Subject: Robot for laying large floor tiles

We build and hire out site machinery. Our customers tile halls and shopping centres with 800 x 800 mm porcelain, and they can't find people to kneel and lift it all day. We want to offer them a self-driving floor tile laying robot and expect to build 100 a year.

One person tips adhesive on the floor. The robot levels it to the site's laser plane, combs it with a 10 mm notch and lays the tiles, with no more than 1 mm of step between neighbours. Most tiles are 10 mm thick and weigh 15 kg; the heaviest weighs 30 kg. It must place them up to 45° either side of straight ahead without tipping, and carry at least 5 m² of the 10 mm tiles between refills. It must never drive over fresh work, and has to move to the next row where there is no room to turn.

It goes from floor to floor by goods hoist, so it may weigh at most 720 kg without tiles. Loaded, its base must pass a 900 mm doorway, and parked it must clear 2.2 m. It has to climb 10% ramps. Cranes pick it up by M16 lifting points.

We need six hours on a charge, from the 48 V supply that our other machines use. The gripper must come off an ISO 9409-1-80-6-M8 flange, because we have other tools for it. Expect grit, water and wet adhesive, and other trades walking about in the same room: it has to stop before it reaches them.

We are a small shop for plate work and machining. Hardened production tools are out at this volume, and two fitters with a shop crane assemble each machine.

**Design reasoning**

**What the job asks**

The worst load is a 30 kg tile held level at full stretch. The base must keep off the wet bed, so it backs along the row with the spreader trailing and the arm reaching over it. Distances below run from the drawing's zero, which is within 12 mm of the body's middle.

**Decisions**

1. **Four steered, driven wheels.** Skid steering scrubs the floor, and mecanum rollers clog with grit. Each 200 mm wheel steers ±135°, so the base moves sideways to the next row.
   - A 10% ramp with 150 kg of tiles asks 800 × 9.81 × 0.1 × 0.1 / 4 = 20 Nm a wheel, against 1.6 × 25 × 32 / 15 = 85 rated, less losses.
   - Turning a standing wheel takes about 0.7 × 1,960 N × 0.064 / 4 = 22 Nm. The steering gives 0.64 × 30 × 5 = 96, less losses, through a 30:1 gearmotor and a 20:100 gear pair.

2. **Tiles on a slope.** A flat stack starting at the same front edge (511 ahead) would end 289 behind the middle, but the arm's neck begins at 232. At 36° the 800 mm tile takes 647 mm of length, and its weight holds it against the stops. Ten tiles make 6.4 m². Acetal strips and stops keep steel off the tiles.

3. **A six-axis arm at the rear.** A gantry would have to span the wet bed, and a four-axis arm cannot take a tile at 36° and set it level. The shoulder stands 300 behind the middle and the comb 604 ahead. With half a tile, the nearest tile centre is 604 + 400 + 300 = 1,304 mm from the shoulder. Links of 720 and 780 reach 1,494 with the elbow at 170°, where a stop is still to be designed. With the shoulder 1,130 high and the wrist about 555, that is 1,380 level, plus 180 in the wrist: 1,560.

4. **Geared for holding.** The tile alone asks J2 for 30 × 9.81 × 1.67 = 491 Nm. The totals below, with gripper and links, are estimates still to be tested.

| Axis | Needed, Nm | Rated (J4, J5: mean limit), Nm | Drive |
|---|---|---|---|
| J1 | 222 to swing tile and gripper (49 kg × 1.7² × 1.57 rad/s²), plus the links | 800 | hollow cycloidal 120:1 |
| J2 | 1,490 | 1,600 | cycloidal 160:1 |
| J3 | 750 | 780 | cycloidal 160:1 |
| J4 | 240 | 275 | strain wave 160:1 |
| J5 | 210 | 275 | strain wave 160:1 |
| J6 | little beyond spin, with the tile centred on its axis | 70 | strain wave 100:1 |

   The motors exceed these figures before losses (J2: 12.4 × 160 = 1,984 Nm). For J4 and J5, 275 is the limit for mean load, not the lower rating at speed; their life must be calculated. The links hang on the reducers' own main bearings. Every arm joint has a brake.

5. **Iron low, aluminium high.** Arm base and turret are ductile iron, where weight does not load J2. The castings and tube beyond are aluminium. J2's 3,400 Nm peak on the upper arm's section modulus of about 150 cm³ gives 23 MPa. J3's 1,960 Nm on the 114.3 x 4.76 forearm tube (43 cm³) gives 46 MPa, which matters at the welds, where 6061 is softened; their fatigue life is still to be worked out.

6. **Four suction pads, and sensors around them.** Counting only 110 mm circles on the round pads and 116 x 74 openings on the oblong ones, 36,000 mm² × 0.06 N/mm² = 2,160 N against a 294 N tile. A vibrator on each pad beds the tile, and rubber mounts keep the shaking from the frame. Two 3D cameras stand over neighbouring corners of the tile, where they see joint and step together. Three distance sensors read how the carried tile lies. A third camera finds the top tile in the magazine.

7. **A screed with two lifts.** One central lift could set height but not tilt. Two ball screws 330 mm apart, each with a laser receiver on its carriage, give 100 mm of stroke and ±2°. The screed turns on a pivot in one carriage and slides in a slot in the other, so tilting does not jam the guides. Each lift gives 0.64 × 2π × 0.85 / 0.005 = 684 N; the whole screed weighs about 140 N. The wheels' peak pull on a snagged comb is 4 × 130 / 0.1 = 5.2 kN. I estimate 13.6 kN on one guide block if the snag is at the screed's end, against 16 static; a lower pivot then keeps about 0.3 mm of set, so wheel torque must be limited while combing, or the pivot made stouter. The comb is stainless sheet on five screws, slotted so that it can be lowered as it wears.

8. **Battery between the wheels.** 51.2 V × 180 Ah = 9.2 kWh, or 1.5 kW for six hours. It hangs low, with 34 mm between its screw heads and the floor, to steady the base. The price is access: magazine, roof and electrical plate must come off before it can be lifted out, and above the deck it must be shifted forward, because the arm's foot overhangs it by 6 mm. It charges in place.

9. **Leads that twist slowly.** Nine leads and a vacuum hose pass J1's 48 mm bore in an acetal liner. At least 0.93 m lies free between the pedestal's clamp and the turret's grommet, so ±170° twists them about 180° a metre. Conduits outside the arm cross J2 and J3. The wrist's supply and signals run inside the forearm and hollow shafts. The gripper's hose and leads go outside, so a tool change leaves the wrist closed.

10. **Stopping for people.** Scanners sweep level planes ahead, astern and to both sides. Sideways travel is held to 0.1 m/s. The safety edge lies inside the overhanging tiles and screed, so it is only a backstop.

**Making 100 a year**

- **Chassis:** laser-cut and folded S235, welded on a 12.7 mm deck. The slewing-ring seats and steering-motor pilots are milled after welding, since distortion would spoil the gear mesh. Four posts of 50 x 15.9 plate, welded to deck and side frames, carry the lifting points out through the shell. Half the machine's weight on one of them, 3,190 N at 48 mm, bends its post (2,100 mm³) to 73 MPa.
- **Shells and covers:** mostly 1.5 mm sheet, folded and powder coated; flanges stiffen them and carry the screws.
- **Arm castings:** sand cast, with draft and mostly 3 mm of machining stock. Both reducer seats of the upper arm are cut in one set-up.
- **Forearm:** sawn tube with turned collars; the sockets are bored after welding, so that they line up.
- **Steering gears:** C45, hobbed and induction hardened.
- **Screed:** folded and welded stainless, for wet adhesive.
- **Wrist caps:** 300 a year in ABS, from aluminium moulds.
- **Bought:** motors, reducers, slewing rings, wheels, chains, ball screws, guides, battery, drives, scanners and cameras.

**Assembly and service**

1. Weld, mill and coat the chassis; fit the steering motors.
2. Offer up four finished wheel modules from below and bolt them through the deck.
3. Lower in the battery, then the electrical plate.
4. Add arm base, J1 and turret.
5. With the chassis on trestles, fit the spreader and slide the screed's rails up into their blocks.
6. Add shells, lifting points and magazine.
7. Add upper arm, elbow, forearm, three wrist modules and gripper.

The main fuses sit behind the rear panel. Each chain is oiled through a plug and tensioned by sliding its gearbox. A wrist module comes off by a ring of sixteen M5 screws.

**Check against the brief**

- **30 kg tile:** to be tested; J2 has only 7% and J3 only 4% in hand, so gripper and links must be weighed and the torques recalculated first.
- **Laying to 45° without tipping:** past about 33° (cos⁻¹ of 1,334 / 1,590 from J1) a tile can't lie ahead of the comb, only beside the base on a bed combed in an earlier pass. 45° ahead of it needs a longer arm (1,334 / cos 45° = 1,887) and stronger J2 and J3 drives; the buyer must say if that is wanted. I estimate that it stands 11° of tilt with an empty magazine; to be tested. To the side and rear the safety controller must shorten the reach, by limits not yet set.
- **5 m² carried:** met, 6.4.
- **Next row without turning:** met, as the wheels steer past 90°.
- **Never over fresh work:** the base can back away from the bed; the route planning is to be tested.
- **900 mm doorway:** base met, 800 over the tiles. The gripper is 894 across its camera hoods, so it must be turned or its booms drawn in; travel pose to be tested.
- **2.2 m parked:** met, 1,960 over the elbow's eyebolt.
- **720 kg:** 650 estimated, to be weighed.
- **10% ramp:** torque met; grip to be tested.
- **Six hours:** to be tested; needs a mean draw below 1.5 kW.
- **48 V, tool flange:** flange met, six M8 on an 80 circle. Whether the other machines' supply suits the 51.2 V battery is a question for the buyer.
- **M16 lifting points:** fitted, 690 above the floor. With the arm parked and the magazine empty I estimate the centre of gravity at 605, and 115 behind the front pair. Points on the skirt, at 268, would lie below it, and the machine could roll over in the slings. It is lifted only in that state, since tiles would also stand in the way of the front slings. The slings need a spreader beam to clear shell and arm; the lift is to be tested.
- **1 mm step, and bed to the laser plane:** to be tested.
- **10 mm notch:** met, but for thick beds only: at the bottom of the stroke the comb's tips stand 10 above the floor. If the buyer also lays thinner beds, which is still open, the lifts must reach lower. The outermost notches end 750 apart, so adhesive must spread 25 mm to each side edge of the tile.
- **Adhesive:** there is no feed, and the front tyres pass just before the screed. Where to tip it so that they stay clean is to be tested. A heap in the machine's path also meets the battery box, so a chute to the gap before the screed must be designed.
- **Grit and water:** bearings are sealed and the lift screws boxed in, but the guide rails rely on wipers, and the shell has open vents, scanner slots and 2 mm gaps round the lifting points; these need splash guards that leave the scanners' view free, and then a test.
- **Stopping for people:** to be tested, once stopping distances are calculated.
- **100 a year without hardened tools:** tools met, with sand casting and aluminium moulds. The hours for 100, with two fitters and a shop crane on each, aren't shown and need a time plan.

design.py (build123d, millimetres) builds the pieces and their assembly, and ends with product, the parts list, where each made piece names the folder of its shop programs. Part 1 of 6:

FILE: design.py
"""Floor tile laying robot: a four-wheel steered base, a tile magazine, a screed bar and a six-axis arm with a suction gripper."""

import functools
import math
from collections import defaultdict, namedtuple

from build123d import *


# ---------------------------------------------------------------- sizes
# Sheet and plate gauges
THIN, LIGHT, MEDIUM, STOUT = 1.52, 1.9, 2.28, 3.04
P5, P6, P8, P10, P13, P16, P19, INCH = 4.76, 6.35, 7.94, 9.53, 12.7, 15.88, 19.05, 25.4
BOX_WALL = 3  # of the hollow sections
BEND_R = 2  # inside radius in the thin gauges
THIN_BEND = BEND_R + THIN
STOCK, DRAFT = 3, 1.5  # machining stock and draft of the sand castings
LEAD, PRESS, PIN_PRESS, FLOAT = 0.5, 0.02, 0.03, 0.3  # lead-in of seats and spigots; interference of bearing rings and of pins; end room of a shaft's second bearing
O_RING_SEAT = 2  # a chamfer that squeezes a 1.5 cord by 22%
PITCH = {3: 0.5, 4: 0.7, 5: 0.8, 6: 1, 8: 1.25, 10: 1.5, 12: 1.75, 16: 2, 18: 1, 20: 1.5, 25: 1.5, 13.157: 1.337}
G_QUARTER = 13.157  # ISO 228 G1/4
CLEAR = {3: 3.4, 4: 4.5, 5: 5.5, 6: 6.6, 8: 9, 10: 11, 12: 13.5}
HEAD = {3: 5.5, 4: 7, 5: 8.5, 6: 10, 8: 13, 10: 16, 12: 18}
KEY = {3: 2.5, 4: 3, 5: 4, 6: 5, 8: 6, 10: 8, 12: 10}
CLINCH_HOLE = 6.4
RIVET_NUTS = {4: (6, 10.5), 5: (7, 12)}  # hole and length

# Chassis
FRONT, REAR, HALF, CORNER_R = -432, 455, 350, 70
DECK_TOP, SKIRT_Z, SKIRT_Y, SKIRT_SEAM = 330, 220, 355, 235
DECK_Z, DECK_RIM = DECK_TOP - P13, 12
RING_SEAT_Z, RING_SEAT_D = DECK_TOP - P10, 184  # the slewing rings' seats are milled into the deck after welding
BOX_FRONT, BOX_REAR, BOX_Z = -142, 188, 38
BOX_X = (BOX_FRONT + BOX_REAR) / 2
BATTERY = (290, 540, 262)
BATTERY_SCREWS = [(BOX_X + x, y) for x in (-110, 110) for y in (-220, 220)]
LINK_X, LINK_Z, LINK_PAD, LINK_PAD_D, LINK_POST = (-60, 357), 690, 30, 40, 50  # the lifting points stand above the centre of gravity, which lies at about 605; their pads' length and diameter, and their posts' width
FRAME_Y, FRAME_FRONT, FRAME_REAR = 302, -420, 380
FLANGE_SCREW_Y = 331
PEDESTAL_Y, PEDESTAL_FRONT, PEDESTAL_REAR, PEDESTAL_TOP = 158, 200, 444, 755
PEDESTAL_PLATE = 23  # what is left of its top plate when that is faced after welding
DECK_CABLE_HOLE, LIFT_CABLE_Z, EDGE_LEAD = (-392, 0), 292, (-408, 307)
BATTERY_POSTS = [(BOX_X - 100, 235), (BOX_X - 50, 235)]
BATTERY_EYES = [(BOX_X, y) for y in (-150, 150)]
SIDE_SENSOR, SIDE_LEAD_HOLES = (100, 185), [(175, y) for y in (-286, 286)]
REAR_LIGHT, REAR_LIGHT_Z, REAR_LIGHT_SCREWS = (170, 22, 8), 262, (-76, 76)
REAR_SCANNER_X, REAR_CABLE_HOLE = 428, (406, 0)
SCANNER, SCAN_HEIGHT, SCANNER_SCREWS = (70, 44, 22), 34, (-25, 25)  # its base; its plane above its foot
FRONT_SCAN, SIDE_SCAN_Y = (-470, 425), 325  # x and height of the front plane, which passes between the raised carriages and the magazine; the side scanners look through the noses' slots
STAND_SCREWS, BRACKET_SCREW_Z = (-58, 58), 347
CLAMP_WAY, CLAMP_H, CLAMP_ENDS = 20, 20, 6  # cable clamps: the leads' distance from the wall, the height, and the screws' distance from the ends
J1_CLAMP, J1_CLAMP_Z, J1_LOOP_Z = 284, 620, 420  # its length and height across the pedestal's window, and where the loops below it turn
WHEEL_CLAMP, WHEEL_CLAMP_AT, WHEEL_CLAMP_WAYS = 40, (120, 660), (-6, 6)  # on each side frame
FUSE_SPOTS = {"fuse": (408, 640), "branch fuses": (368, 640)}  # x and z on the pedestal's near wall, in reach behind the rear panel

# Shell and magazine
TOP, NOSE_Z, SLOPE, SEAM_X, SLIT_X = 888, 485, 36, -185, 356
TAN, COS = math.tan(math.radians(SLOPE)), math.cos(math.radians(SLOPE))
RIDGE_X = FRONT + (TOP - NOSE_Z) / TAN
RAMP = Plane((FRONT, 0, NOSE_Z), x_dir=(1, 0, TAN), z_dir=(-TAN, 0, 1))
RAMP_LENGTH = (RIDGE_X - FRONT) / COS
RAMP_SCREWS, ROOF_SCREWS = (50, 260, 350, 640), (170, 350)
FOOT_SCREW_Y, NOSE_FEET, SHELL_FEET = 338, (-402, -204), (-164, 214)
REAR_OPENING, REAR_SCREWS = 226, [(y, z) for y in (-240, 240) for z in (375, 610, 845)]
FRONT_SCREWS = [(y, z) for y in (-324, 324) for z in (358, 450)]
HATCH = [(-414, 369), (-208, 369), (-208, 598), (-247, 598), (-414, 477)]
HATCH_SLOT, HINGE_AXIS, HINGE_Z, HATCH_OPEN = (-333, 400, 110, 26), (-198, -342), (410, 555), 80
SOCKET_AT, TAB_X, TAB_Z = (318, 368), (-252, -114), 339
STOP_BUTTON, ISOLATOR, DISPLAY_Z, FANS = (195, 805), (-195, 805), 690, [(-192, 565), (192, 565)]
FRONT_BUTTON, FRONT_GLAND, RESET_BUTTON = (-280, 420), (-215, 385), (195, 735)
AERIAL_AT, AERIAL_PIVOT, AERIAL_LENGTH, AERIAL_UP = (422, -232), 18, 165, 105
TILE, TILE_T, TILES, TILE_START = 800, 10, 10, -74
RAIL_Y, RAIL_LENGTH, RAIL_WIDTH, STRIP_SCREWS, PAD_Y = 270, 780, 31.75, (30, 270, 510, 750), 140
MAGAZINE_T = P5
TILE_BED = MAGAZINE_T + P19 + P8

# Wheel modules: origin on the floor under the steering axis, casing toward -y
WHEEL_X, TRACK, WHEEL_D, WHEEL_W, HUB = (-292, 320), 235, 200, 64, 70
AXLE_Z, DRIVE_Z, LEG_Y, LEG_W, CASING_Y = WHEEL_D / 2, 242.7, 37, 135, 90
LEG_OUT = LEG_Y + P16
GEAR_Z, GEAR_W, MODULE, RING_TEETH, PINION_TEETH, BACKLASH = 284, 16, 2, 100, 20, 0.15
PINION_W, PINION_H = 18, 31
PINION_Y = MODULE * (RING_TEETH + PINION_TEETH) / 2
NIP_ROOM, NIP_SCREWS = 24.5, [(x, PINION_Y + 39) for x in (-9, 9)]
CHAIN_PITCH, ROLLER, CHAIN_Y, SPROCKET_TEETH = 9.525, 6.35, 68, (15, 32)  # ISO 606 06B-1; 54 links span these centres with 0.2 to spare
CHAIN_TAKE_UP = (-1, 3)  # the gearbox slides so far in the leg's slots, which takes up 1.2% of wear
AXLE_D, AXLE_KEYS = 25, ((0, 40), (63.4, 20))  # keys DIN 6885 8 x 7: middle and length
SPROCKET_HUBS, AXLE_THREAD = ((33, 19), (50, 21)), (74.8, 83)
LEG_SCREW_X, LEG_DOWEL_X, CASING_DEPTH, CASING_TOP, CASING_BEVEL = 52, 39, CASING_Y - LEG_OUT, GEAR_Z - AXLE_Z - 1, 2.5
CASING_SCREWS, CASING_PLUG, CASING_PLUG_D, CASING_WALL = [(x, y) for x in (-60, 60) for y in (10, 129)], (-34, 70), 12, 6  # the chain is oiled through the plug
GEARBOX_FLANGE, GEARBOX_SCREWS = 92, [(x, y) for y in (16, -16) for x in (-39, 39)]  # they stand outside the chain's strands, in reach of a key
TIE_Z, TIE_SCREW_Z, TIE_X = (196, GEAR_Z - 0.5), (208, 250), (LEG_W - P19) / 2

# Spreader
LIFT_Y, LIFT_MOTOR_Y, HOUSING_Y, HOUSING_Z, HOUSING_TOP, HOUSING_DEPTH = 165, 80, 312, 167, 332, 63.5
LIFT_X, FACE_X = FRONT - HOUSING_DEPTH / 2, FRONT - HOUSING_DEPTH - P10
LIFT_FLOOR, LIFT_CEILING = HOUSING_Z + P13, HOUSING_TOP - P13
LIFT_STROKE, LIFT_LEAD, NUT_ARM_Z, PULLEY_Z, PULLEY_D = 100, 5, LIFT_FLOOR + 2, LIFT_FLOOR - 35, 37  # both shafts end at PULLEY_Z
PULLEY_H, PULLEY_SCREW_Z, PULLEY_KEY, END_WASHER = 19, 15, (16, 4), (4.3, 20, 1.5)
BELT_TAKE_UP = 3  # each lift motor slides so far either way
GUIDE_Y, GUIDE_Z, GUIDE_HEIGHT, RAIL_HEIGHT, BLOCK_PITCH = 44, (197, 287), 24, 12.5, 26  # two blocks to a rail stand on the housing
GUIDE_LENGTH, GUIDE_MIDDLE, GUIDE_SCREWS = 260, 186, range(-120, 121, 60)  # the rails travel with the carriage
CARRIAGE_X = FACE_X - GUIDE_HEIGHT
NUT_ARM_H, GUARD, GUARD_POSTS = 24, (HOUSING_DEPTH, 440, 30), [(16, y) for y in (-205, 0, 205)]
HOUSING_BOLTS = [(y, z) for y in (-HOUSING_Y + INCH / 2, HOUSING_Y - INCH / 2) for z in (236, 280)]
FACE_SCREWS_Y = (-250, -30, 30, 250)
SCREED_HALF, SCREED_Z, SCREED_FRONT, SCREED_REAR, BEAM = 385, 26, -602, -472, (31.75, 127)
PIVOT_Z, KEEPER_Z, PIVOT_D, PIVOT_WASHER, SCREED_TILT = 135, 70, 10, 1, 2  # the beam hangs on two shoulder screws a side, and tilts so many degrees either way
PIVOT_SHOULDER, PIVOT_PLAY = 12, 0.2
BOSS_D, BOSS_HOLE, BOSS_THREAD = 22.225, 22.5, 16  # each shoulder screw sits in a boss that is welded through both walls of the beam
PAN_LIP, PAN_LIP_ANGLE = 17, 8  # the pan's rear lip stays under the belt guard with a lift at its stop and the screed tilted
CARRIAGE_T = PIVOT_SHOULDER - PIVOT_WASHER - PIVOT_PLAY  # faced on both sides
BEAM_X, BEAM_Z = CARRIAGE_X - CARRIAGE_T - PIVOT_WASHER - BEAM[0] / 2, SCREED_Z + MEDIUM
BEAM_SCREWS = [(0, PIVOT_Z), (0, KEEPER_Z)]
COMB_SCREWS, COMB_SCREW_Z, COMB_NOTCH = (-340, -170, 0, 170, 340), 42, 10
SKID_SCREWS, RECEIVER_Z, LEVEL_SENSOR, SCREED_GLAND, GLAND_SOCKET = (-582, -492), 245, (235, 112), 20, 10

J1_X, J1_OUT, PLATFORM_Z, J2_OFFSET, J2_Z = 330, 880, 985, 30, 1130
UPPER_ARM, FOREARM, ARM_Y, FOREARM_Y, J5_OFFSET, J6_OFFSET, FLANGE_Z = 720, 780, 110, -8, 163, 180, 112
POSE = dict(turret=10, elbow=23.5, pitch=135, tilt=-80.5, spin=181)
Reducer = namedtuple("Reducer", "od pilot length seat flange circle m carrier carrier_circle carrier_m")
BIG = Reducer(221, 186, 80, 55, 25, 204, 10, 160, 125, 12)  # J1, hollow
LARGE = Reducer(238, 202, 104, 79, 25, 220, 10, 176, 138, 12)  # J2: the RV-160N frame, 1600 Nm rated and 4000 Nm at start and stop
SMALL = Reducer(189, 160, 74, 48, 22, 175, 8, 134, 102, 10)  # J3: the RV-80N frame, 784 Nm rated and 1960 Nm at start and stop
J2_SINK, GREASE_ROOM = 24, 6  # J2's reducer reaches so far into the arm's hub; the chamber behind a reducer, into which its ports open
J2_SEAT = ARM_Y + J2_SINK - LARGE.seat
Servo = namedtuple("Servo", "flange pilot pilot_length circle m shaft shaft_length")
S130, S80, S60 = Servo(130, 110, 6, 145, 8, 22, 40), Servo(80, 50, 4, 70, 6, 19, 41), Servo(60, 50, 3, 70, 5, 14, 35)
J1_PINION, J1_CENTRE_GEAR, J1_BORE = 40, 160, 48  # pitch diameters, 32 and 128 teeth of module 1.25; the way for the cables
J1_MOTOR_X, J2_MOTOR_Y, J3_MOTOR_Z, INPUT_GEAR_Z, GEAR_SCREW_Z = -(J1_PINION + J1_CENTRE_GEAR) / 2, 2, 16, 7, 10
J2_MOTOR_LENGTH = 196
LINER_BORE, NECK_BORE, NECK_FLOOR, BUSH_D, BUSH_Z = 44, 54, 20, 56, (4.5, 24.5)  # the cables' way through reducer, neck and platform
FOOT_BOLTS, FOOT_DOWELS = [(x, y) for x in (-130, -40, 30, 95) for y in (-135, 135)], [(-5, -140), (-5, 140)]
FOOT_FRONT, TURRET_CABLE_HOLE = -168, (0, -38)
NECK_D, NECK_SPIGOT, STOP_R, STOP_ANGLE, STOP_H = 195, 152, 148, 55, 180
STOP_WIDTHS, STOP_NECK, STOP_PAD = (62, 46, 20), 146, (24, 28, 6)  # J1's stop: its foot, shank and head, which has a pad on each side
NECK_BAND_Z, NECK_SCREW_ANGLE = 77, -45
STOP_FOOT = [(-158, -163, 14), (-22, -163, 6), (-22, -119, 6), (-48, -112, 6), (-88, -86, 6), (-104, -78, 6), (-158, -78, 6)]  # under two of the foot bolts
STOP_SCREW, STOP_PIN, STOP_BOSS, J1_SEAL = (-143, -93), (16, 70), 42, (55, 68, 8)
DRUM_R, TURRET_HALF, TURRET_FRONT, COVER_Y, COVER_TOP, COVER_KNEE = 135, 116, -135, -200, 247, 102
COVER_SCREWS = ([(x, 12) for x in (-90, 0, 90)], [(-65, 262), (5, 262)])
LAMP_AT, TURRET_GLAND, TURRET_SIDE_GLAND = (55, -140), (78, -62), (-85, 128)
ARM_WIDTH, ARM_DEPTH, ARM_WALL, HUB_R, HUB_TOP, HUB_FLOOR = 172, 85, 8, (130, 104), 96, 22
J2_RANGE, LUG_R, LUG_HALF, LUG_TOP, ARM_LUG, BUFFER = (-100, 20), (121, 148), (10, 12), 101, 31, (20, 10)  # J2's cast stop lugs: their radii, and half their angle on turret and arm
LUG_ANGLES = (J2_RANGE[0] - sum(LUG_HALF) - 6, J2_RANGE[1] + sum(LUG_HALF) + 6)  # 4.6 degrees are the buffer's, the rest is overrun
JUNCTION, JUNCTION_X, INSPECTION_X = (240, 120, 100), 380, (195, 560)
PLUG_D, JUNCTION_PLUG, INSPECTION_PLUG = 20, (43, 50), (8, -30)  # spare lead-throughs, shut by plugs
ELBOW_R, ELBOW_PORT, ELBOW_JOINT, ELBOW_END, HUMP = 100, 110, -70, -212, (46, -129, 14)
ELBOW_SCREWS = [(-51, 78), (51, 78), (-66, -92), (66, -92)]
EYE_AT, ELBOW_GLAND_Z = (60, 104), -112
TUBE_D, TUBE_WALL, COLLAR_WEB = 114.3, 4.76, 13
PORT_D, SPIGOT_D, SPIGOT_PLAY = 138, 126, 0.1  # H8 on f7
Spigot = namedtuple("Spigot", "length bore m rows")  # a row of radial screws: its distance from the shoulder, its count and its first angle
WRIST_SPIGOT = Spigot(14, 111, 5, ((8, 16, 11.25),))  # 0.6 kN a screw at J4's peak of 480 Nm
ELBOW_SPIGOT = Spigot(40, 100, 8, ((14, 8, 22.5), (30, 8, 0)))  # 2 kN a screw, and 29 MPa on the casting, at J3's peak
CONDUIT, GLAND_RISE, GLAND_REACH = 28, 32, 38
BANDS = ((585, 258, 128), (194, 200, 112))  # place along the forearm, angle, and reach of each conduit clamp

# Wrist modules: z toward the output, the side port toward +x. One stack serves both sizes
Wrist = namedtuple("Wrist", "r gear ring_circle spline spline_circle flex m count stator sleeve port slant")
W32, W25 = Wrist(76, 142, 132, 110, 100, 81, 5, 16, 100, 60, 78, 12), Wrist(60, 110, 102, 85, 77, 63, 4, 12, 76, 46, 95, 17)
CAP_TIP, CAP_RIM, BOARD_Z, PLATE_Z, SLEEVE_Z, WEB_Z, SEAT_Z, RING_Z, SPLINE_Z, OUT_Z, SHROUD_Z = -97, -57, -64, -44, -36, 8, 22, 48, 49, 65, 71
CAP_SEAT, CUP_SEAL_D = SLEEVE_Z - 3, 132
LEAD_HOLE, LEAD_NOTCH, BRAKE_LEAD = (-25, 24), (-24, 19, 29), 120  # the stator's leads pass the plate, and the board by a notch: its floor and its sides; the brake's lead leaves at this angle
RIB_ANGLES, BOARD_D, BOARD_BORE, BOARD_T = (62, 180, 298), 88, 15, 1.6
READER_H, READER_R, ENCODER_D, ENCODER_T = 0.9, (18.4, 13.5), (44.5, 34.5), 4  # the reader chips' height; then the motor's ring and the output's
READER_GAP = READER_H + 0.4  # from the board to a ring's face
MOTOR_RING_Z, OUTPUT_RING_Z = BOARD_Z + READER_GAP, BOARD_Z - BOARD_T - READER_GAP - ENCODER_T
CABLE_TUBE, CABLE_TUBE_BORE, CABLE_TUBE_ENDS, TUBE_SEAT = 14.287, 10, (-72, SHROUD_Z - 0.5), 12
MOTOR_SEAT, PRELOAD_ROOM = 37.02, 0.9  # H6 to H7: both outer rings of the 6805s slide, and a disc spring takes up their play
PRELOAD_T, PRELOAD_FREE = 0.6, 1.4  # that spring's thickness and free height: it holds the rotor against the wave generator's thrust
BUS_PINS, BUS_MOUTH, MOTOR_PINS, MOTOR_MOUTH, PLUG_AXIS = [(6, 25), (6, 30)], 19.5, [(x, -5) for x in (-33.5, -30, -26.5)], 9.5, 2.6  # two lying sockets: their pins and their mouths, in front of which the leads run straight for the length of their plugs
CAN_PLUGS, STOP_PLUGS, BRAKE_PLUG_R = ((25, 8), (36, 3)), ((25, 15.5), (35.5, 10.5)), 29  # in and out; all plugs stand on the cap's side of the board

# Gripper: z along the tool's axis toward the tile, x toward the cameras
GRID_Z, PAD_AT, BLOCK, MOUNT_H, PAD_D, OBLONG, SEAL_H = 322, (220, 225), (140, 100, 38), 25, 136, (140, 98), 22
STRUT_TOP, STRUT_FOOT = (54, 62), (182, 202)
MOUNTS, PAD_PORT = [(48, 0), (0, 36), (-48, 0), (0, -36)], (-33, -28)
PAD_Z = GRID_Z + P8 + BLOCK[2] + MOUNT_H
CAMERA_AT, HOOD, HOOD_Z, FLARE = (360, 395), 48, 98, 58
REACH, CAMERA_ANGLE = math.hypot(*CAMERA_AT), math.degrees(math.atan2(CAMERA_AT[1], CAMERA_AT[0]))
BOOM_W, CLAMP, BLOCK_R = 38.1, (44, 17.462), 8
BOOM, BOOM_SCREWS, SLIDER, SLIDER_T, CLAMP_AT = (98, 335), (110, 138), (262, REACH + 22), P13, 300
TOOL_BOX, TOOL_BOX_Y, TOOL_GLAND = (184, 300, 80), -52, (58, 58)  # the gland: across the tool, and above the frame
TOOL_LEAD_HOLES = [p for side in (-1, 1) for p in ((side, -100), (side, 100))] + [(1, -20)]
POST_X, BOOM_SENSOR_X, BOX_SENSORS = 158, 196, [(0, -165), (0, 62)]

# Electrical plate: (length, width, height), and where each unit stands
PLATE, PLATE_TOP = (286, 594, P6), DECK_TOP + MOUNT_H + P6
PLATE_FEET = [(BOX_X + x, y) for x in (-120, 120) for y in (-286, 286)]
Unit = namedtuple("Unit", "size spots")
UNITS = {
    "arm drive": Unit((104, 58, 170), [(98, y) for y in (-236, -170, -104)]),
    "twin drive": Unit((104, 40, 140), [(98, y) for y in (-44, 4, 52, 100, 148)]),
    "bus": Unit((104, 94, 60), [(98, 222)]),
    "computer": Unit((112, 120, 66), [(-45, -205)]),
    "controller": Unit((112, 44, 96), [(-45, -112)]),
    "switch": Unit((112, 30, 90), [(-45, -66)]),
    "safety": Unit((112, 26, 100), [(-45, -30)]),
    "contactor": Unit((60, 56, 66), [(-68, 172)]),
    "tilt sensor": Unit((50, 30, 24), [(-10, 275)]),
    "precharge": Unit((80, 22, 30), [(-50, 129.5)]),
}
POWER_BOARD, POWER_BOARD_AT, POWER_POST = (130, 110), (-45, 60), 20
POWER_OUTLETS = {"pump": (-40, -44), "safety": (-24, -44), "switch": (-8, -44), "controller": (8, -44), "computer": (24, -44), "near fan": (-40, 44), "far fan": (-24, 44), "drives": (-8, 44), "tool": (8, 44)}
POWER_INLET, PUMP_SIGNAL = (40, 44), (40, -44)
POWER_HOLES = [(x, y) for x in (-59, 59) for y in (-49, 49)]
DECK_UNITS = {"pump": Unit((150, 96, 104), [(-268, 0)]), "tank": Unit((120, 100, 190), [(246, 0)]), "resistor": Unit((50, 76, 120), [(-164, -160)]), "converter": Unit((50, 110, 110), [(-164, 170)])}
BUS_POLES, BUS_PITCH = (30, 21), 9  # x of plus and minus on the bus block and on each drive; from way to way
FUSES = {"fuse": Unit((100, 34, 40), [(0, 0)]), "branch fuses": Unit((60, 26, 34), [(0, 0)])}
TOOL_VALVE, TOOL_SWITCH = Unit((96, 70, 52), [(0, -70)]), Unit((80, 28, 26), [(0, 1)])

# ---------------------------------------------------------------- features
Cut = namedtuple("Cut", "kind place d depth extra")
Leg = namedtuple("Leg", "plane thickness parent start end angle radius")
ADD, CUT = Mode.ADD, Mode.SUBTRACT
_record = []


def piece(make):
    """Builds a piece once, and notes on it its blank, cores, folds and machined features."""
    @functools.cache
    @functools.wraps(make)
    def built(*sizes):
        _record.append(dict(blank=None, solid=None, cores=[], legs=[], cuts=[], profiles=[]))
        part = make(*sizes)
        notes = _record.pop()
        part.notes = lambda: notes
        return part
    return built


def polar(r, angle):
    return r * math.cos(math.radians(angle)), r * math.sin(math.radians(angle))


def circle_of(count, d, start=0):
    return [polar(d / 2, start + 360 * k / count) for k in range(count)]


def grid(x, y):
    return [(a * x, b * y) for a in (-1, 1) for b in (-1, 1)]


def facing(origin, way):
    return Plane(origin, z_dir=way).location


def up(points, z=0):
    """Places on a face that looks toward +z. A place's own z points out of the metal."""
    return [Pos(x, y, z) for x, y in points]


def down(points, z=0):
    return [Pos(x, y, z) * Rot(180, 0, 0) for x, y in points]


def along_x(points, x, way):
    return [facing((x, y, z), (way, 0, 0)) for y, z in points]


def along_y(points, y, way):
    return [facing((x, y, z), (0, way, 0)) for x, z in points]


def radial(d, z, angles):
    return [facing((*polar(d / 2, a), z), (*polar(1, a), 0)) for a in angles]


def sunk(places, depth):
    return [p * Pos(0, 0, -depth) for p in places]


def within(frames, places):
    return [f * p for f in (frames if isinstance(frames, list) else [frames]) for p in places]


def outline(points):
    """A flat face through corners (x, y), or (x, y, radius) where they are rounded."""
    edges, ends = [], []
    for before, here, after in zip([points[-1], *points[:-1]], points, [*points[1:], points[0]]):
        corner = Vector(*here[:2])
        if len(here) < 3:
            ends.append((corner, corner))
            continue
        a, b = ((Vector(*p[:2]) - corner).normalized() for p in (before, after))
        half = math.acos(a.dot(b)) / 2
        ends.append((corner + a * (here[2] / math.tan(half)), corner + b * (here[2] / math.tan(half))))
        edges.append(Edge.make_three_point_arc(ends[-1][0], corner + (a + b).normalized() * (here[2] / math.sin(half) - here[2]), ends[-1][1]))
    edges += [Edge.make_line(p[1], q[0]) for p, q in zip(ends, [*ends[1:], ends[0]]) if (p[1] - q[0]).length > 1e-6]
    face = Face(Wire(edges))
    return face if face.normal_at().Z > 0 else -face


def rect(x0, y0, x1, y1, r=0):
    return [(x, y, r) if r else (x, y) for x, y in ((x0, y0), (x1, y0), (x1, y1), (x0, y1))]


def centred(w, h, r=0):
    return rect(-w / 2, -h / 2, w / 2, h / 2, r)


def mirrored(half):
    """A whole outline from the half at +y."""
    return [*half, *((p[0], -p[1], *p[2:]) for p in half[::-1] if p[1])]


def prism(shape, z0, z1, places=(Pos(),), mode=ADD):
    """Extrudes an outline from z0 to z1 at each place."""
    face = outline(shape) if isinstance(shape, list) else shape
    body = Solid.extrude(Pos(0, 0, z0) * face, (0, 0, z1 - z0))
    add([p * body for p in places], mode=mode)


def rod(d, z0, z1, places=(Pos(),), mode=ADD):
    prism(Face(Wire.make_circle(d / 2)), z0, z1, places, mode)


def hexagon(flats):
    return circle_of(6, flats / math.cos(math.pi / 6))


def revolved(profile):
    """A solid of revolution about z through (diameter, z), or (diameter, z, radius)."""
    return Solid.revolve(Plane.XZ * outline([(p[0] / 2, *p[1:]) for p in profile]), 360, Axis.Z)


def turn(profile, lead=0.0, places=(Pos(),), mode=ADD):
    """Revolves a profile of (diameter, z); its square outer corners get a lead-in chamfer."""
    corners = [Vector(p[0] / 2, p[1]) for p in profile]
    sense = sum(a.cross(b).Z for a, b in zip(corners, [*corners[1:], corners[0]]))
    points = []
    for given, before, here, after in zip(profile, [corners[-1], *corners[:-1]], corners, [*corners[1:], corners[0]]):
        a, b = before - here, after - here
        if lead and here.X > 0 and len(given) == 2 and abs(a.dot(b)) < 1e-6 and b.cross(a).Z * sense > 0 and min(a.length, b.length) > 2 * lead:
            points += [(2 * p.X, p.Y) for p in (here + a.normalized() * lead, here + b.normalized() * lead)]
        else:
            points.append(given)
    _record[-1]["profiles"].append(points)
    body = revolved(points)
    add([p * body for p in places], mode=mode)


def sleeve(bore_d, d, z0, z1, lead=0.0, places=(Pos(),)):
    turn([(bore_d, z0), (d, z0), (d, z1), (bore_d, z1)], lead, places)


def tapered(low, z0, high, z1, place=Pos(), mode=ADD):
    """A ruled loft from one outline to another."""
    add(place * Solid.make_loft([(Pos(0, 0, z) * (outline(s) if isinstance(s, list) else s)).outer_wire() for s, z in ((low, z0), (high, z1))], ruled=True), mode=mode)


def lean(height):
    return abs(height) * math.tan(math.radians(DRAFT))


def cored(core):
    """Hollows a casting by a sand core, prints included."""
    _record[-1]["solid"] = _record[-1]["solid"] or BuildPart._get_context().part
    _record[-1]["cores"].append(core)
    add(core, mode=CUT)


def machined(kind, places, d, depth, tool, **extra):
    notes = _record[-1]
    notes["blank"] = notes["blank"] or BuildPart._get_context().part
    notes["cuts"] += [Cut(kind, p, d, depth, extra) for p in places]
    add([p * tool for p in places], mode=CUT)


def drill(places, d, depth, above=0.0, ream=False):
    """Through holes."""
    machined("ream" if ream else "drill", places, d, depth, revolved([(0, above), (d, above), (d, -depth), (0, -depth)]), above=above)


def tap(places, m, depth, through=False, above=0.0):
    """Tapped holes; a blind one is drilled two pitches deeper."""
    core, floor = round(m - PITCH[m], 1), depth + 2 * PITCH[m]
    end = [(0, -depth)] if through else [(core, -depth), (core, -floor), (0, -floor - 0.3 * core)]
    machined("tap", places, m, depth, revolved([(0, above), (m, above), (m, -depth), *end]), through=through, above=above)


def countersink(places, m, depth):
    """Through holes for ISO 10642 heads."""
    head, hole = 2.24 * m, CLEAR[m]
    machined("sink", places, hole, depth, revolved([(0, 0), (head, 0), (hole, (hole - head) / 2), (hole, -depth), (0, -depth)]), head=head, above=0)


def bore(places, d, depth, lead=LEAD, above=0.0):
    """Flat-bottomed bores; a seat has a lead-in."""
    mouth = [(0, 0), (d + 2 * lead, 0), (d, -lead)] if lead else [(0, above), (d, above)]
    machined("bore", places, d, depth, revolved([*mouth, (d, -depth), (0, -depth)]), lead=lead, above=above)


def counterbore(places, m, sink_depth, depth, above=0.0):
    bore(places, HEAD[m] + (1 if m < 10 else 2), sink_depth, 0, above)
    drill(sunk(places, sink_depth), CLEAR[m], depth - sink_depth)


def skim(place, d, stock, island=0):
    """Faces the stock off within a diameter, round a spigot if there is one."""
    machined("skim", [place], d, 0, revolved([(island, stock), (d, stock), (d, 0), (island, 0)]), above=stock, island=island)


def mill(place, shape, depth):
    """A milled pocket, flat or keyseat."""
    machined("pocket", [place], 0, depth, Solid.extrude(outline(shape), (0, 0, -depth)), shape=shape, above=0)


def keyway(d, width, z0, z1):
    """DIN 6885 keyway of a hub, toward +x."""
    prism(rect(0, -width / 2, d / 2 + {4: 1.8, 5: 2.3, 6: 2.8, 8: 3.3}[width], width / 2), z0, z1, mode=CUT)


def panel(plane, shape, thickness):
    """The face of a sheet piece that stays flat."""
    prism(shape, 0, thickness, [plane.location])
    _record[-1]["legs"].append(Leg(plane, thickness, None, None, None, 0, 0))
    return _record[-1]["legs"][-1]


def fold(parent, start, end, angle, shape, radius=BEND_R):
    """A flange on the left of the edge from start to end: a length, or an outline with x along the edge. A positive angle folds toward the sheet's upper side."""
    t, edge, turned = parent.thickness, Vector(*end) - Vector(*start), math.radians(abs(angle))
    root = parent.plane.location * Pos(*start) * Rot(0, 0, math.degrees(math.atan2(edge.Y, edge.X)))
    centre = t + radius if angle > 0 else -radius
    section = Face(Wire.make_polygon([(0, 0, 0), (edge.length, 0, 0), (edge.length, 0, t), (0, 0, t)]))
    add(root * Solid.revolve(section, abs(angle), Axis((0, 0, centre), (math.copysign(1, angle), 0, 0))))
    plane = Plane(root * Pos(0, abs(centre) * math.sin(turned), centre * (1 - math.cos(turned))) * Rot(angle, 0, 0))
    prism(shape if isinstance(shape, list) else rect(0, 0, edge.length, shape), 0, t, [plane.location])
    _record[-1]["legs"].append(Leg(plane, t, parent, start, end, angle, radius))
    return _record[-1]["legs"][-1]


def pierce(places, d, depth):
    """Laser-cut holes."""
    rod(d, -depth - 0.1, 0.1, places, CUT)


def window(places, shape, depth):
    prism(shape, -depth - 0.1, 0.1, places, CUT)


def slot(length, width):
    return centred(length, width, min(length, width) / 2)


def tray(length, width, depth):
    """A box cover, open toward -z: its top at z = depth, four walls folded down to z = 0."""
    x, y = length / 2 - THIN_BEND, width / 2 - THIN_BEND
    top = panel(Plane.XY.offset(depth), centred(2 * x, 2 * y), THIN)
    for start, end in (((-x + 1, y), (x - 1, y)), ((x - 1, -y), (-x + 1, -y)), ((x, y - 1), (x, -y + 1)), ((-x, -y + 1), (-x, y - 1))):
        edge = math.dist(start, end)
        fold(top, start, end, -90, [(0, 0), (edge, 0), (edge + 2.7, 3), (edge + 2.7, depth - BEND_R), (-2.7, depth - BEND_R), (-2.7, 3)])


def teeth(count):
    """The outline of an involute spur gear, 20 degrees, a tooth toward +x."""
    r, pressure = MODULE * count / 2, math.radians(20)
    base, root, tip = r * math.cos(pressure), r - 1.25 * MODULE, r + MODULE
    involute = lambda a: math.tan(a) - a
    half = lambda rho: math.degrees((math.pi * MODULE / 2 - BACKLASH) / (2 * r) + involute(pressure) - involute(math.acos(min(base / rho, 1))))
    foot, edges = max(base, root + 0.6), []
    for k in range(count):
        at = lambda rho, angle: Vector(*polar(rho, 360 * k / count + angle))
        for side in (-1, 1):
            edges.append(Edge.make_three_point_arc(*(at(rho, side * half(rho)) for rho in (foot, r, tip))))
            edges.append(Edge.make_line(at(root, side * half(foot)), at(foot, side * half(foot))))
        edges.append(Edge.make_line(at(tip, -half(tip)), at(tip, half(tip))))
        edges.append(Edge.make_line(at(root, half(foot)), at(root, 360 / count - half(foot))))
    return Face(Wire(edges))


def hull(circles):
    """The outline round circles (x, y, radius), given anticlockwise."""
    pairs = list(zip(circles, [*circles[1:], circles[0]]))
    normals = [math.degrees(math.atan2(b[1] - a[1], b[0] - a[0]) - math.acos((a[2] - b[2]) / math.dist(a[:2], b[:2]))) for a, b in pairs]
    on = lambda c, angle: Vector(*c[:2]) + Vector(*polar(c[2], angle))
    edges = []
    for (a, b), leave, arrive in zip(pairs, normals, [normals[-1], *normals[:-1]]):
        edges += [Edge.make_three_point_arc(on(a, arrive), on(a, arrive + (leave - arrive) % 360 / 2), on(a, leave)), Edge.make_line(on(a, leave), on(b, leave))]
    return Face(Wire(edges))


def loop(r0, r1, span):
    return hull([(0, 0, r0), (0, span, r1)])


# ---------------------------------------------------------------- hole patterns that two pieces share
CORNERS = [Pos(x, y) * Rot(0, 0, 0 if y < 0 else 180) for x in WHEEL_X for y in (-TRACK, TRACK)]
SLEW_OUTER = [polar(82, a) for a in (0, 45, 135, 180, 225, 315)]
SLEW_INNER = [polar(63, a) for a in (-10, 10, 72, 108, 170, 190, 252, 288)]
LEG_SCREWS = grid(LEG_SCREW_X, LEG_Y + P16 / 2)
LEG_DOWELS, SLEW_DOWELS = grid(LEG_DOWEL_X, LEG_Y + P16 / 2), [polar(82, a) for a in (22.5, 202.5)]
FUSE_PLACES = {name: Plane((x, -PEDESTAL_Y, z), x_dir=(0, 0, 1), z_dir=(0, -1, 0)).location for name, (x, z) in FUSE_SPOTS.items()}
SHELL_FOOT_SCREWS = [(x, y) for x in NOSE_FEET + SHELL_FEET for y in (-FOOT_SCREW_Y, FOOT_SCREW_Y)]
PLATFORM_SCREWS = [polar(84, a) for a in (74, 90, 106, 205, 237, 270, 303, 335)]
PORT = Plane((0, 0, 0), x_dir=(0, 0, 1), z_dir=(1, 0, 0)).location  # z along a housing's side port
J2_FACE = Plane((-J2_OFFSET, 0, J2_Z - PLATFORM_Z), x_dir=(0, 0, 1), z_dir=(0, 1, 0)).location  # on the turret, z along J2
JUNCTION_POSTS, INSPECTION_SCREWS, TOOL_POSTS = grid(108, 48), grid(27, 56), grid(78, 136)
BOARD_POSTS, BRAKE_SCREWS = circle_of(3, 76, 90), circle_of(3, 54, 30)
TOOL_BOLTS, TOOL_DOWEL = circle_of(6, 80, 30), (40, 0)  # ISO 9409-1-80-6-M8
GUIDE_BLOCKS, RAIL_SCREWS = [(y, z) for y in (-GUIDE_Y, GUIDE_Y) for z in GUIDE_Z], [(y, GUIDE_MIDDLE + z) for y in (-GUIDE_Y, GUIDE_Y) for z in GUIDE_SCREWS]
NUT_SCREWS, BLOCK_SCREWS = circle_of(4, 38, 45), [(y + dy + a, z + b) for y in (-LIFT_Y, LIFT_Y) for dy, z in GUIDE_BLOCKS for a, b in grid(BLOCK_PITCH / 2, BLOCK_PITCH / 2)]
NUT_ARM_SCREWS, RECEIVER_SCREWS = [(y, NUT_ARM_Z + 12) for y in (-11, 11)], [(0, RECEIVER_Z + z) for z in (-18, 44)]
DISPLAY_SCREWS, FAN_SCREWS = [(y, DISPLAY_Z + z) for y, z in grid(112, 58)], [(y + a, z + b) for y, z in FANS for a, b in grid(25, 25)]
NUT_ARM = rect(CARRIAGE_X - LIFT_X, -22, 23, 22, 3)
STAND_TOP, BRACKET_TOP = FRONT_SCAN[1] - SCAN_HEIGHT, HATCH_SLOT[1] - SCAN_HEIGHT
SCANNER_LEAD = (0, STAND_TOP + SCANNER[2] / 2)
BRACKET_SCREWS = [(x, BRACKET_SCREW_Z) for x in SCANNER_SCREWS]
TIE_SCREWS = [(x, z - AXLE_Z) for x in (-TIE_X, TIE_X) for z in TIE_SCREW_Z]
J1_CLAMP_AT = Pos(PEDESTAL_REAR - P6, 0, J1_CLAMP_Z) * Rot(0, 0, 90)


def beside(side, x, y):
    """A place on the floor at y from the middle, on the side -1 or +1; its own y points outward."""
    return Pos(x, side * y) * Rot(0, 0, 90 - 90 * side)


def bracket_at(side):
    return beside(side, HATCH_SLOT[0], FRAME_Y + P6)


def wheel_clamp_at(side):
    return beside(side, WHEEL_CLAMP_AT[0], FRAME_Y) * Pos(0, 0, WHEEL_CLAMP_AT[1]) * Rot(0, 0, 180)


def clamp_screws(length, wall=0):
    """They come through the wall, from behind the clamp."""
    return along_y([(side * (length / 2 - CLAMP_ENDS), 0) for side in (-1, 1)], -wall, -1)


def motor_screws(servo):
    return circle_of(4, servo.circle, 45)


def case_screws(reducer):
    return circle_of(12, reducer.circle, 15)


def carrier_screws(reducer):
    return circle_of(9, reducer.carrier_circle)


def lug_outline(half, inset=0.0):
    """A stop lug about J2's axis, toward +x, with radial flanks."""
    return mirrored([(r, r * math.tan(math.radians(half)) - inset / math.cos(math.radians(half))) for r in (LUG_R[1] - inset, LUG_R[0] + inset)])


def buffer_places():
    """On the flank of each of the turret's lugs that looks toward the arm."""
    z = LUG_TOP - BUFFER[0] / 2 - 1
    return [Rot(0, 0, angle + way * LUG_HALF[0]) * facing((sum(LUG_R) / 2, -way * lean(z - TURRET_PARTING), z), (0, way, lean(1))) for angle, way in zip(LUG_ANGLES, (1, -1))]


def spigot_screws(spigot, d, face, way=1):
    """The radial screws of a spigot whose shoulder is at z = face."""
    return [p for at, count, first in spigot.rows for p in radial(d, face + way * at, [first + 360 * k / count for k in range(count)])]


def fuse_ears():
    return [p for name, unit in FUSES.items() for p in within(FUSE_PLACES[name], up(ears(unit)))]


def ears(unit):
    return [(x + side * (unit.size[0] / 2 + 6), y) for x, y in unit.spots for side in (-1, 1)]


def hub_screws(r):
    return circle_of(6, 2 * r - 16, 30)


def plate_screws(w):
    return circle_of(4, w.stator / 2 + w.sleeve, 45)


def cap_screws(w):
    return [polar(w.r - 9.5, a) for a in RIB_ANGLES]


def cap_rim(w):
    """The slanted seam between a wrist housing and its cap, z toward the cap."""
    return Pos(0, 0, CAP_RIM) * Rot(0, w.slant, 0) * Rot(180, 0, 0)


STRUT_RUN = math.dist(STRUT_TOP, STRUT_FOOT)
STRUT_RISE = GRID_Z - P13
STRUT_LENGTH = math.hypot(STRUT_RUN, STRUT_RISE)
STRUT_LEAN = math.degrees(math.atan2(STRUT_RUN, STRUT_RISE))
STRUTS = [Pos(a * STRUT_TOP[0], b * STRUT_TOP[1], P13) * Rot(0, 0, math.degrees(math.atan2(b * (STRUT_FOOT[1] - STRUT_TOP[1]), a * (STRUT_FOOT[0] - STRUT_TOP[0])))) for a, b in grid(1, 1)]
STRUT_HEAD_SCREWS, STRUT_FOOT_SCREWS = down([(4, -7), (4, 7)]), up([(STRUT_RUN - 4, -7), (STRUT_RUN - 4, 7)], STRUT_RISE)
BOOMS = [Rot(0, 0, side * CAMERA_ANGLE) for side in (-1, 1)]
PADS = [Pos(a * PAD_AT[0], b * PAD_AT[1]) * Rot(0, 0, 90 - 90 * a) for b in (-1, 1) for a in (-1, 1)]
SENSOR_SCREWS = [(-20, 0), (20, 0)]


# ---------------------------------------------------------------- chassis
def plan(rim, front=FRONT):
    """The body seen from above, rim beyond the shell."""
    return [(front, -HALF - rim), (REAR + rim, -HALF - rim, CORNER_R + rim), (REAR + rim, HALF + rim, CORNER_R + rim), (front, HALF + rim)]


@piece
def make_deck():
    """Each ring's seat is milled after welding, in one set-up with its steering motor's pilot; the dowel and screw holes are jigged from the two."""
    seat, motors = RING_SEAT_Z - DECK_Z, within(CORNERS, up([(0, PINION_Y)]))
    with BuildPart() as deck:
        panel(Plane.XY, plan(DECK_RIM), P13)
        window([Pos(BOX_X, 0, P13)], centred(BATTERY[0] + 6, BATTERY[1] + 6, 8), P13)
        pierce(within(CORNERS, up([(0, 0)], P13)), 112, P13)
        pierce(within(motors, up([(0, 0)], P13)), S60.pilot - 6, P13)
        pierce(up([DECK_CABLE_HOLE, REAR_CABLE_HOLE], P13), 30, P13)
        pierce(up(SIDE_LEAD_HOLES + [(REAR_SCANNER_X, y) for y in SCANNER_SCREWS], P13), 13, P13)  # the last two let a driver through
        bore(within(CORNERS, down([(0, 0)])), RING_SEAT_D, seat, 0)
        bore(within(motors, down([(0, 0)])), S60.pilot + 0.05, P13)
        drill(within(CORNERS, down(SLEW_DOWELS, seat)), 8 - PIN_PRESS, P13 - seat, ream=True)
        drill(within(CORNERS, down(SLEW_OUTER, seat)), CLEAR[8], P13 - seat)
        drill(within(motors, down(motor_screws(S60))), CLEAR[5], P13)
        drill(up(SHELL_FOOT_SCREWS, P13), CLEAR[5], P13)
        tap(up(PLATE_FEET, P13), 6, P13, True)
        tap(within(CORNERS, up(NIP_SCREWS, P13)), 5, P13, True)
        tap(up([p for unit in DECK_UNITS.values() for p in ears(unit)], P13), 4, P13, True)
    return deck.part

@piece
def make_side_plate():
    with BuildPart() as plate:
        panel(Plane.XY, [(FRONT, SKIRT_Z), (BOX_FRONT, SKIRT_Z, 4), (BOX_FRONT, BOX_Z, 4), (BOX_REAR, BOX_Z, 4), (BOX_REAR, SKIRT_Z, 4), (SKIRT_SEAM, SKIRT_Z), (SKIRT_SEAM, DECK_Z), (FRONT, DECK_Z)], P5)
        pierce(up([EDGE_LEAD], P5), 8, P5)  # way of the safety edge's lead
        tap(up([SIDE_SENSOR], P5), 18, P5, True)
    return plate.part


@piece
def make_rear_skirt():
    rim, height = SKIRT_Y - HALF, DECK_Z - SKIRT_Z
    y, leg = HALF - CORNER_R, REAR - CORNER_R - SKIRT_SEAM
    with BuildPart() as skirt:
        back = panel(Plane((REAR + rim, 0, SKIRT_Z), x_dir=(0, -1, 0), z_dir=(-1, 0, 0)), rect(-y, 0, y, height), P5)
        fold(back, (y, height), (y, 0), 90, leg, CORNER_R + rim - P5)
        fold(back, (-y, 0), (-y, height), 90, leg, CORNER_R + rim - P5)
        pierce(along_x([(0, REAR_LIGHT_Z)], REAR + rim, 1), 8, P5)
        tap(along_x([(y, REAR_LIGHT_Z) for y in REAR_LIGHT_SCREWS], REAR + rim, 1), 4, P5, True)
    return skirt.part


@piece
def make_scanner_shelf():
    """The rear scanner hangs under it, below the skirt."""
    with BuildPart() as shelf:
        panel(Plane.XY, rect(-26, -42, REAR + SKIRT_Y - HALF - P5 - REAR_SCANNER_X, 42, 3), P5)
        pierce(up([(0, y) for y in SCANNER_SCREWS], P5), CLEAR[4], P5)
        pierce(up([(0, 0)], P5), 12, P5)
    return shelf.part


@piece
def make_scanner_stand():
    """Holds the front scanner level on the spreader's housing."""
    x, y, radius = SCANNER[1] / 2, SCANNER[0] / 2 + 2, 3
    leg = STAND_TOP - HOUSING_TOP - 2 * (radius + MEDIUM)
    with BuildPart() as stand:
        top = panel(Plane.XY.offset(STAND_TOP - MEDIUM), centred(2 * x, 2 * y), MEDIUM)
        for start, end in (((-x, y), (x, y)), ((x, -y), (-x, -y))):
            fold(fold(top, start, end, -90, leg, radius), (0, leg), (2 * x, leg), 90, 22, radius)
        pierce(up([(0, y) for y in SCANNER_SCREWS], STAND_TOP), CLEAR[4], MEDIUM)
        pierce(up([(0, y) for y in STAND_SCREWS], HOUSING_TOP + MEDIUM), CLEAR[5], MEDIUM)
    return stand.part


@piece
def make_scanner_bracket():
    """Holds a side scanner level behind the slot in the nose; y = 0 is the frame's outer face."""
    x, radius, out = SCANNER[0] / 2, 3, SIDE_SCAN_Y - FRAME_Y - P6
    with BuildPart() as bracket:
        shelf = panel(Plane.XY.offset(BRACKET_TOP - MEDIUM), [(-x, radius + MEDIUM), (x, radius + MEDIUM), (x, out + 18, 4), (-x, out + 18, 4)], MEDIUM)
        fold(shelf, (x, radius + MEDIUM), (-x, radius + MEDIUM), -90, 23, radius)
        pierce(up([(x, out) for x in SCANNER_SCREWS], BRACKET_TOP), CLEAR[4], MEDIUM)
        pierce(along_y(BRACKET_SCREWS, MEDIUM, 1), CLEAR[5], MEDIUM)
    return bracket.part


@piece
def make_front_beam():
    y = SKIRT_Y - P5
    with BuildPart() as beam:
        panel(Plane.XY, rect(-y, SKIRT_Z, y, DECK_Z), P16)
        pierce(up([(0, LIFT_CABLE_Z)], P16), 26, P16)  # way of the lift motors' cables
        tap(up(HOUSING_BOLTS, P16), 12, P16, True)
    return beam.part


@piece
def make_battery_box():
    y, radius = SKIRT_Y - P5, 4
    x0, x1 = BOX_FRONT + radius + STOUT, BOX_REAR - radius - STOUT
    with BuildPart() as box:
        floor = panel(Plane.XY.offset(BOX_Z), rect(x0, -y, x1, y), STOUT)
        for start, end in (((x0, -y), (x0, y)), ((x1, y), (x1, -y))):
            fold(floor, start, end, 90, DECK_Z - BOX_Z - radius - STOUT, radius)
        pierce(up(BATTERY_SCREWS, BOX_Z + STOUT), CLEAR[8], STOUT)
    return box.part


@piece
def make_link_pad():
    """A length of round bar that reaches from its post through the shell."""
    with BuildPart() as pad:
        rod(LINK_PAD_D, 0, LINK_PAD)
        tap(up([(0, 0)], LINK_PAD), 16, LINK_PAD, True)
    return pad.part


@piece
def make_lifting_post():
    """Stands on the deck against a side frame; half the machine's weight on its link bends it to 73 MPa."""
    with BuildPart() as post:
        panel(Plane.XY, rect(-LINK_POST / 2, DECK_TOP - LINK_Z, LINK_POST / 2, 24), P16)
    return post.part


def slope_z(x):
    return NOSE_Z + (x - FRONT) * TAN


def flank(side, y):
    """A plane along the body at y from its middle, on the side -1 or +1: its x is the body's and its y is up."""
    return Plane((0, side * y, 0), x_dir=(1, 0, 0), z_dir=(0, -1, 0))


def side_frame(side):
    """Carries the magazine and the shell; its two flanges turn outward."""
    radius, flange = 9, 28
    roof, drop = TOP - THIN - radius - P6, (THIN + radius + P6) / COS
    ridge = FRONT + (roof + drop - NOSE_Z) / TAN
    edge = lambda x: (x, slope_z(x) - drop)
    with BuildPart() as frame:
        web = panel(flank(side, FRAME_Y + (P6 if side > 0 else 0)), [(FRAME_FRONT, DECK_TOP), (FRAME_REAR, DECK_TOP), (FRAME_REAR, roof), (ridge, roof), edge(FRAME_FRONT)], P6)
        fold(web, edge(FRAME_FRONT), edge(ridge - 10), -90 * side, flange, radius)
        fold(web, (ridge + 10, roof), (FRAME_REAR, roof), -90 * side, flange, radius)
        for x0, x1 in ((-390, -200), (-160, 100)):
            window([web.plane.location * Pos(0, 0, P6)], [(x0, 362, 15), (x1, 362, 15), (x1, edge(x1)[1] - 50, 15), (x0, edge(x0)[1] - 50, 15)], P6)
        window([web.plane.location * Pos(0, 0, P6)], rect(140, 362, 345, roof - 45, 15), P6)
        tap(within(RAMP.location, up([(s, side * FLANGE_SCREW_Y) for s in RAMP_SCREWS], -THIN)) + up([(x, side * FLANGE_SCREW_Y) for x in ROOF_SCREWS], TOP - THIN), 6, P6, True)
        tap(within(bracket_at(side), along_y(BRACKET_SCREWS, 0, 1)), 5, P6, True)
        drill(within(wheel_clamp_at(side), clamp_screws(WHEEL_CLAMP, P6)), CLEAR[5], P6)
    return frame.part


@piece
def make_near_frame():
    return side_frame(-1)


@piece
def make_far_frame():
    return side_frame(1)


@piece
def make_pedestal():
    """A channel on the deck under the arm."""
    radius, height = 8, PEDESTAL_TOP - PEDESTAL_PLATE - DECK_TOP
    y, leg = PEDESTAL_Y - radius - P6, PEDESTAL_REAR - PEDESTAL_FRONT - radius - P6
    with BuildPart() as pedestal:
        back = panel(Plane((PEDESTAL_REAR, 0, DECK_TOP), x_dir=(0, -1, 0), z_dir=(-1, 0, 0)), rect(-y, 0, y, height), P6)
        fold(back, (y, height), (y, 0), 90, leg, radius)
        fold(back, (-y, 0), (-y, height), 90, leg, radius)
        window([back.plane.location * Pos(0, 0, P6)], rect(-90, 60, 90, height - 30, 25), P6)
        for side in (-1, 1):
            pierce(along_y([(300, 585)], side * PEDESTAL_Y, side), 90, P6)
        tap(fuse_ears(), 4, P6, True)
        drill(within(J1_CLAMP_AT, clamp_screws(J1_CLAMP, P6)), CLEAR[5], P6)
    return pedestal.part


@piece
def make_pedestal_top():
    front = BOX_X + BATTERY[0] / 2 + 6 - J1_X  # the battery is lowered past this edge
    with BuildPart() as top:
        panel(Plane.XY, mirrored([(118, 170, 10), (front, 170, 10), (front, 74, 5), (42, 74, 20)]), INCH)
        skim(Pos(0, 0, PEDESTAL_PLATE), 480, INCH - PEDESTAL_PLATE)
        tap(up(FOOT_BOLTS, PEDESTAL_PLATE), 12, PEDESTAL_PLATE, True)
        drill(up(FOOT_DOWELS, PEDESTAL_PLATE), 10 - PIN_PRESS, PEDESTAL_PLATE, ream=True)
    return top.part


@piece
def make_bumper():
    with BuildPart() as bumper:
        prism(plan(DECK_RIM + 4), EDGE_LEAD[1] - 8, EDGE_LEAD[1] + 8)
        fillet(bumper.edges().group_by(Axis.Z)[0] + bumper.edges().group_by(Axis.Z)[-1], 5)
        prism(plan(SKIRT_Y - HALF, FRONT - 10), SKIRT_Z, DECK_Z, mode=CUT)
    return bumper.part


@piece
def make_lifting_link():
    with BuildPart() as link:
        turn([(0, -20), (16, -20), (16, 0), (38, 0), (38, 20, 3), (24, 20), (24, 25), (0, 25)])
        prism(hexagon(12), 17, 25, mode=CUT)
        prism(rect(-17, -34, 17, 0), 1, 19)
        with BuildSketch(Plane.XY.offset(4)) as bail:
            add(outline([(-31, -22, 12), (-31, -98, 20), (31, -98, 20), (31, -22, 12)]))
            add(outline([(-19, -34, 5), (-19, -86, 10), (19, -86, 10), (19, -34, 5)]), mode=CUT)
        ring = Solid.extrude(bail.face(), (0, 0, 12))
        add(ring.fillet(4.5, [e for e in ring.edges() if e.bounding_box().size.Z < 1]))
    return link.part


# ---------------------------------------------------------------- shell and magazine
def shell_side(side, shape):
    """The flat of a side shell, and the angle that folds a flange inward."""
    return panel(flank(side, HALF - (THIN if side < 0 else 0)), shape, THIN), 90 * side


def shell_edge(x):
    return x, slope_z(x) - THIN_BEND / COS


def shell_holes(side, ramp_screws, feet):
    pierce(within(RAMP.location, up([(s, side * FLANGE_SCREW_Y) for s in ramp_screws])), 7.5, THIN)
    pierce(down([(x, side * FOOT_SCREW_Y) for x in feet], DECK_TOP), CLINCH_HOLE, THIN)


def main_shell(side):
    foot, roof, corner, x0 = DECK_TOP + THIN_BEND, TOP - THIN_BEND, REAR - CORNER_R, SEAM_X + 0.8
    ridge = FRONT + (roof + THIN_BEND / COS - NOSE_Z) / TAN
    with BuildPart() as shell:
        flat, inward = shell_side(side, [(x0, foot), (corner - 34, foot), (corner - 34, foot + 4), (corner - 30, foot + 4), (corner - 30, DECK_TOP), (corner, DECK_TOP), (corner, TOP), (corner - 8, TOP),
                                         (corner - 8, roof - 4), (corner - 12, roof - 4), (corner - 12, roof), (ridge, roof), shell_edge(x0)])
        fold(flat, (corner - 34, foot), (x0, foot), inward, 20)
        fold(flat, shell_edge(x0), shell_edge(ridge - 4), inward, 29)
        fold(flat, (ridge + 4, roof), (corner - 12, roof), inward, 29)
        fold(flat, (corner, TOP), (corner, DECK_TOP), inward, HALF - CORNER_R - REAR_OPENING, CORNER_R - THIN)
        shell_holes(side, RAMP_SCREWS[2:], SHELL_FEET)
        pierce(up([(x, side * FLANGE_SCREW_Y) for x in ROOF_SCREWS], TOP), 7.5, THIN)
        pierce(along_x([p for p in REAR_SCREWS if p[0] * side > 0], REAR, 1), CLINCH_HOLE, THIN)
        pierce(along_y([(x, LINK_Z) for x in LINK_X], side * HALF, side), LINK_PAD_D + 4, THIN)
        if side < 0:
            pierce(along_y([SOCKET_AT], -HALF, -1), 25.4, THIN)
            window([flank(side, HALF).location], rect(SLIT_X - 0.8, 350, SLIT_X + 0.8, 510, 0.8), THIN)
    return shell.part


def nose_shell(side):
    foot, x0, x1 = DECK_TOP + THIN_BEND, FRONT + THIN + THIN_BEND, SEAM_X - 0.8
    with BuildPart() as shell:
        flat, inward = shell_side(side, [(x0, foot), (x1, foot), shell_edge(x1), shell_edge(x0)])
        fold(flat, (x1, foot), (x0 + 3, foot), inward, 20)
        fold(flat, shell_edge(x0 + 4), shell_edge(x1), inward, 29)
        fold(flat, (x0, foot + 2), (x0, shell_edge(x0)[1] - 4), inward, 34)
        shell_holes(side, RAMP_SCREWS[:2], NOSE_FEET)
        pierce(along_x([p for p in FRONT_SCREWS if p[0] * side > 0], FRONT + THIN, -1), CLINCH_HOLE, THIN)
        if side < 0:
            window([flank(side, HALF).location], [(*p, 3) for p in HATCH], THIN)
        else:  # the far scanner's slot
            window([flank(side, HALF - THIN).location * Pos(*HATCH_SLOT[:2])], slot(*HATCH_SLOT[2:]), THIN)
    return shell.part


@piece
def make_near_shell():
    return main_shell(-1)


@piece
def make_far_shell():
    return main_shell(1)


@piece
def make_near_nose():
    return nose_shell(-1)


@piece
def make_far_nose():
    return nose_shell(1)


@piece
def make_hatch():
    x, z, length, width = HATCH_SLOT
    with BuildPart() as hatch:
        with BuildSketch(mode=Mode.PRIVATE) as door:
            add(outline([(*p, 3) for p in HATCH]))
            offset(amount=-1.5)
        panel(Plane.XY, door.face(), THIN)
        window([Pos(x, z, THIN)], slot(length, width), THIN)
        pierce(up([(HINGE_AXIS[0] - 36, z + dz) for z in HINGE_Z for dz in (-22, 22)], THIN), CLEAR[3], THIN)
    return hatch.part


HINGE_GAP = HALF - THIN + HINGE_AXIS[1]  # from the hinge's axis to the inside of the shell


@piece
def make_hinge_leaf():
    with BuildPart() as leaf:
        prism(rect(-3, -HINGE_GAP, 11, -HINGE_GAP + 2), -36, 36)
        for z0, z1 in ((-36, -30.2), (30.2, 36)):
            prism([(-3, -HINGE_GAP), (4, -HINGE_GAP), (4, 4, 3), (-3, 4, 3)], z0, z1)
        rod(3, -36, 36)
    return leaf.part


@piece
def make_hinge_arm():
    with BuildPart() as arm:
        prism([(-42, -HINGE_GAP), (-15, -HINGE_GAP), (-15, 15, 13), (0, 15), (0, 3), (2, 3), (2, 17), (-17, 17, 15), (-17, 3 - HINGE_GAP), (-42, 3 - HINGE_GAP)], -30, 30)
        rod(7.6, -30, 30)
        rod(3.1, -30, 30, mode=CUT)
        tap(along_y([(-36, -22), (-36, 22)], -HINGE_GAP, -1), 3, 3, True)
    return arm.part


@piece
def make_hatch_catch():
    with BuildPart() as catch:
        prism(centred(24, 34, 2), 0, 12)
    return catch.part


@piece
def make_shell_tab():
    with BuildPart() as tab:
        panel(Plane.XY, rect(0, 0, 62, 28, 2), STOUT)
    return tab.part


@piece
def make_front_panel():
    with BuildPart() as front:
        panel(Plane.YZ.offset(FRONT), rect(-HALF + 4, HOUSING_TOP + 1, HALF - 4, NOSE_Z - 4, 3), THIN)
        pierce(along_x(FRONT_SCREWS, FRONT, -1), CLEAR[5], THIN)
        pierce(along_x([FRONT_GLAND, FRONT_BUTTON], FRONT, -1), 25.4, THIN)
        pierce(along_x([SCANNER_LEAD], FRONT, -1), PLUG_D, THIN)
    return front.part


@piece
def make_rear_panel():
    with BuildPart() as rear:
        panel(Plane.YZ.offset(REAR), rect(-252, DECK_TOP + 12, 252, TOP - 12, 8), THIN)
        outside = REAR + THIN
        pierce(along_x(REAR_SCREWS, outside, 1), CLEAR[5], THIN)
        pierce(along_x([STOP_BUTTON, ISOLATOR, RESET_BUTTON], outside, 1), 25.4, THIN)
        pierce(along_x(DISPLAY_SCREWS + FAN_SCREWS, outside, 1), CLEAR[4], THIN)
        pierce(along_x([(0, DISPLAY_Z)], outside, 1), 16, THIN)
        face = Plane.YZ.offset(outside).location
        window([face * Pos(y, z) for y in (-96, -32, 32, 96) for z in range(372, 600, 16)], slot(54, 7), THIN)
        window([face * Pos(y, z + dz) for y, z in FANS for dz in range(-15, 16, 10)], slot(48, 6), THIN)
    return rear.part
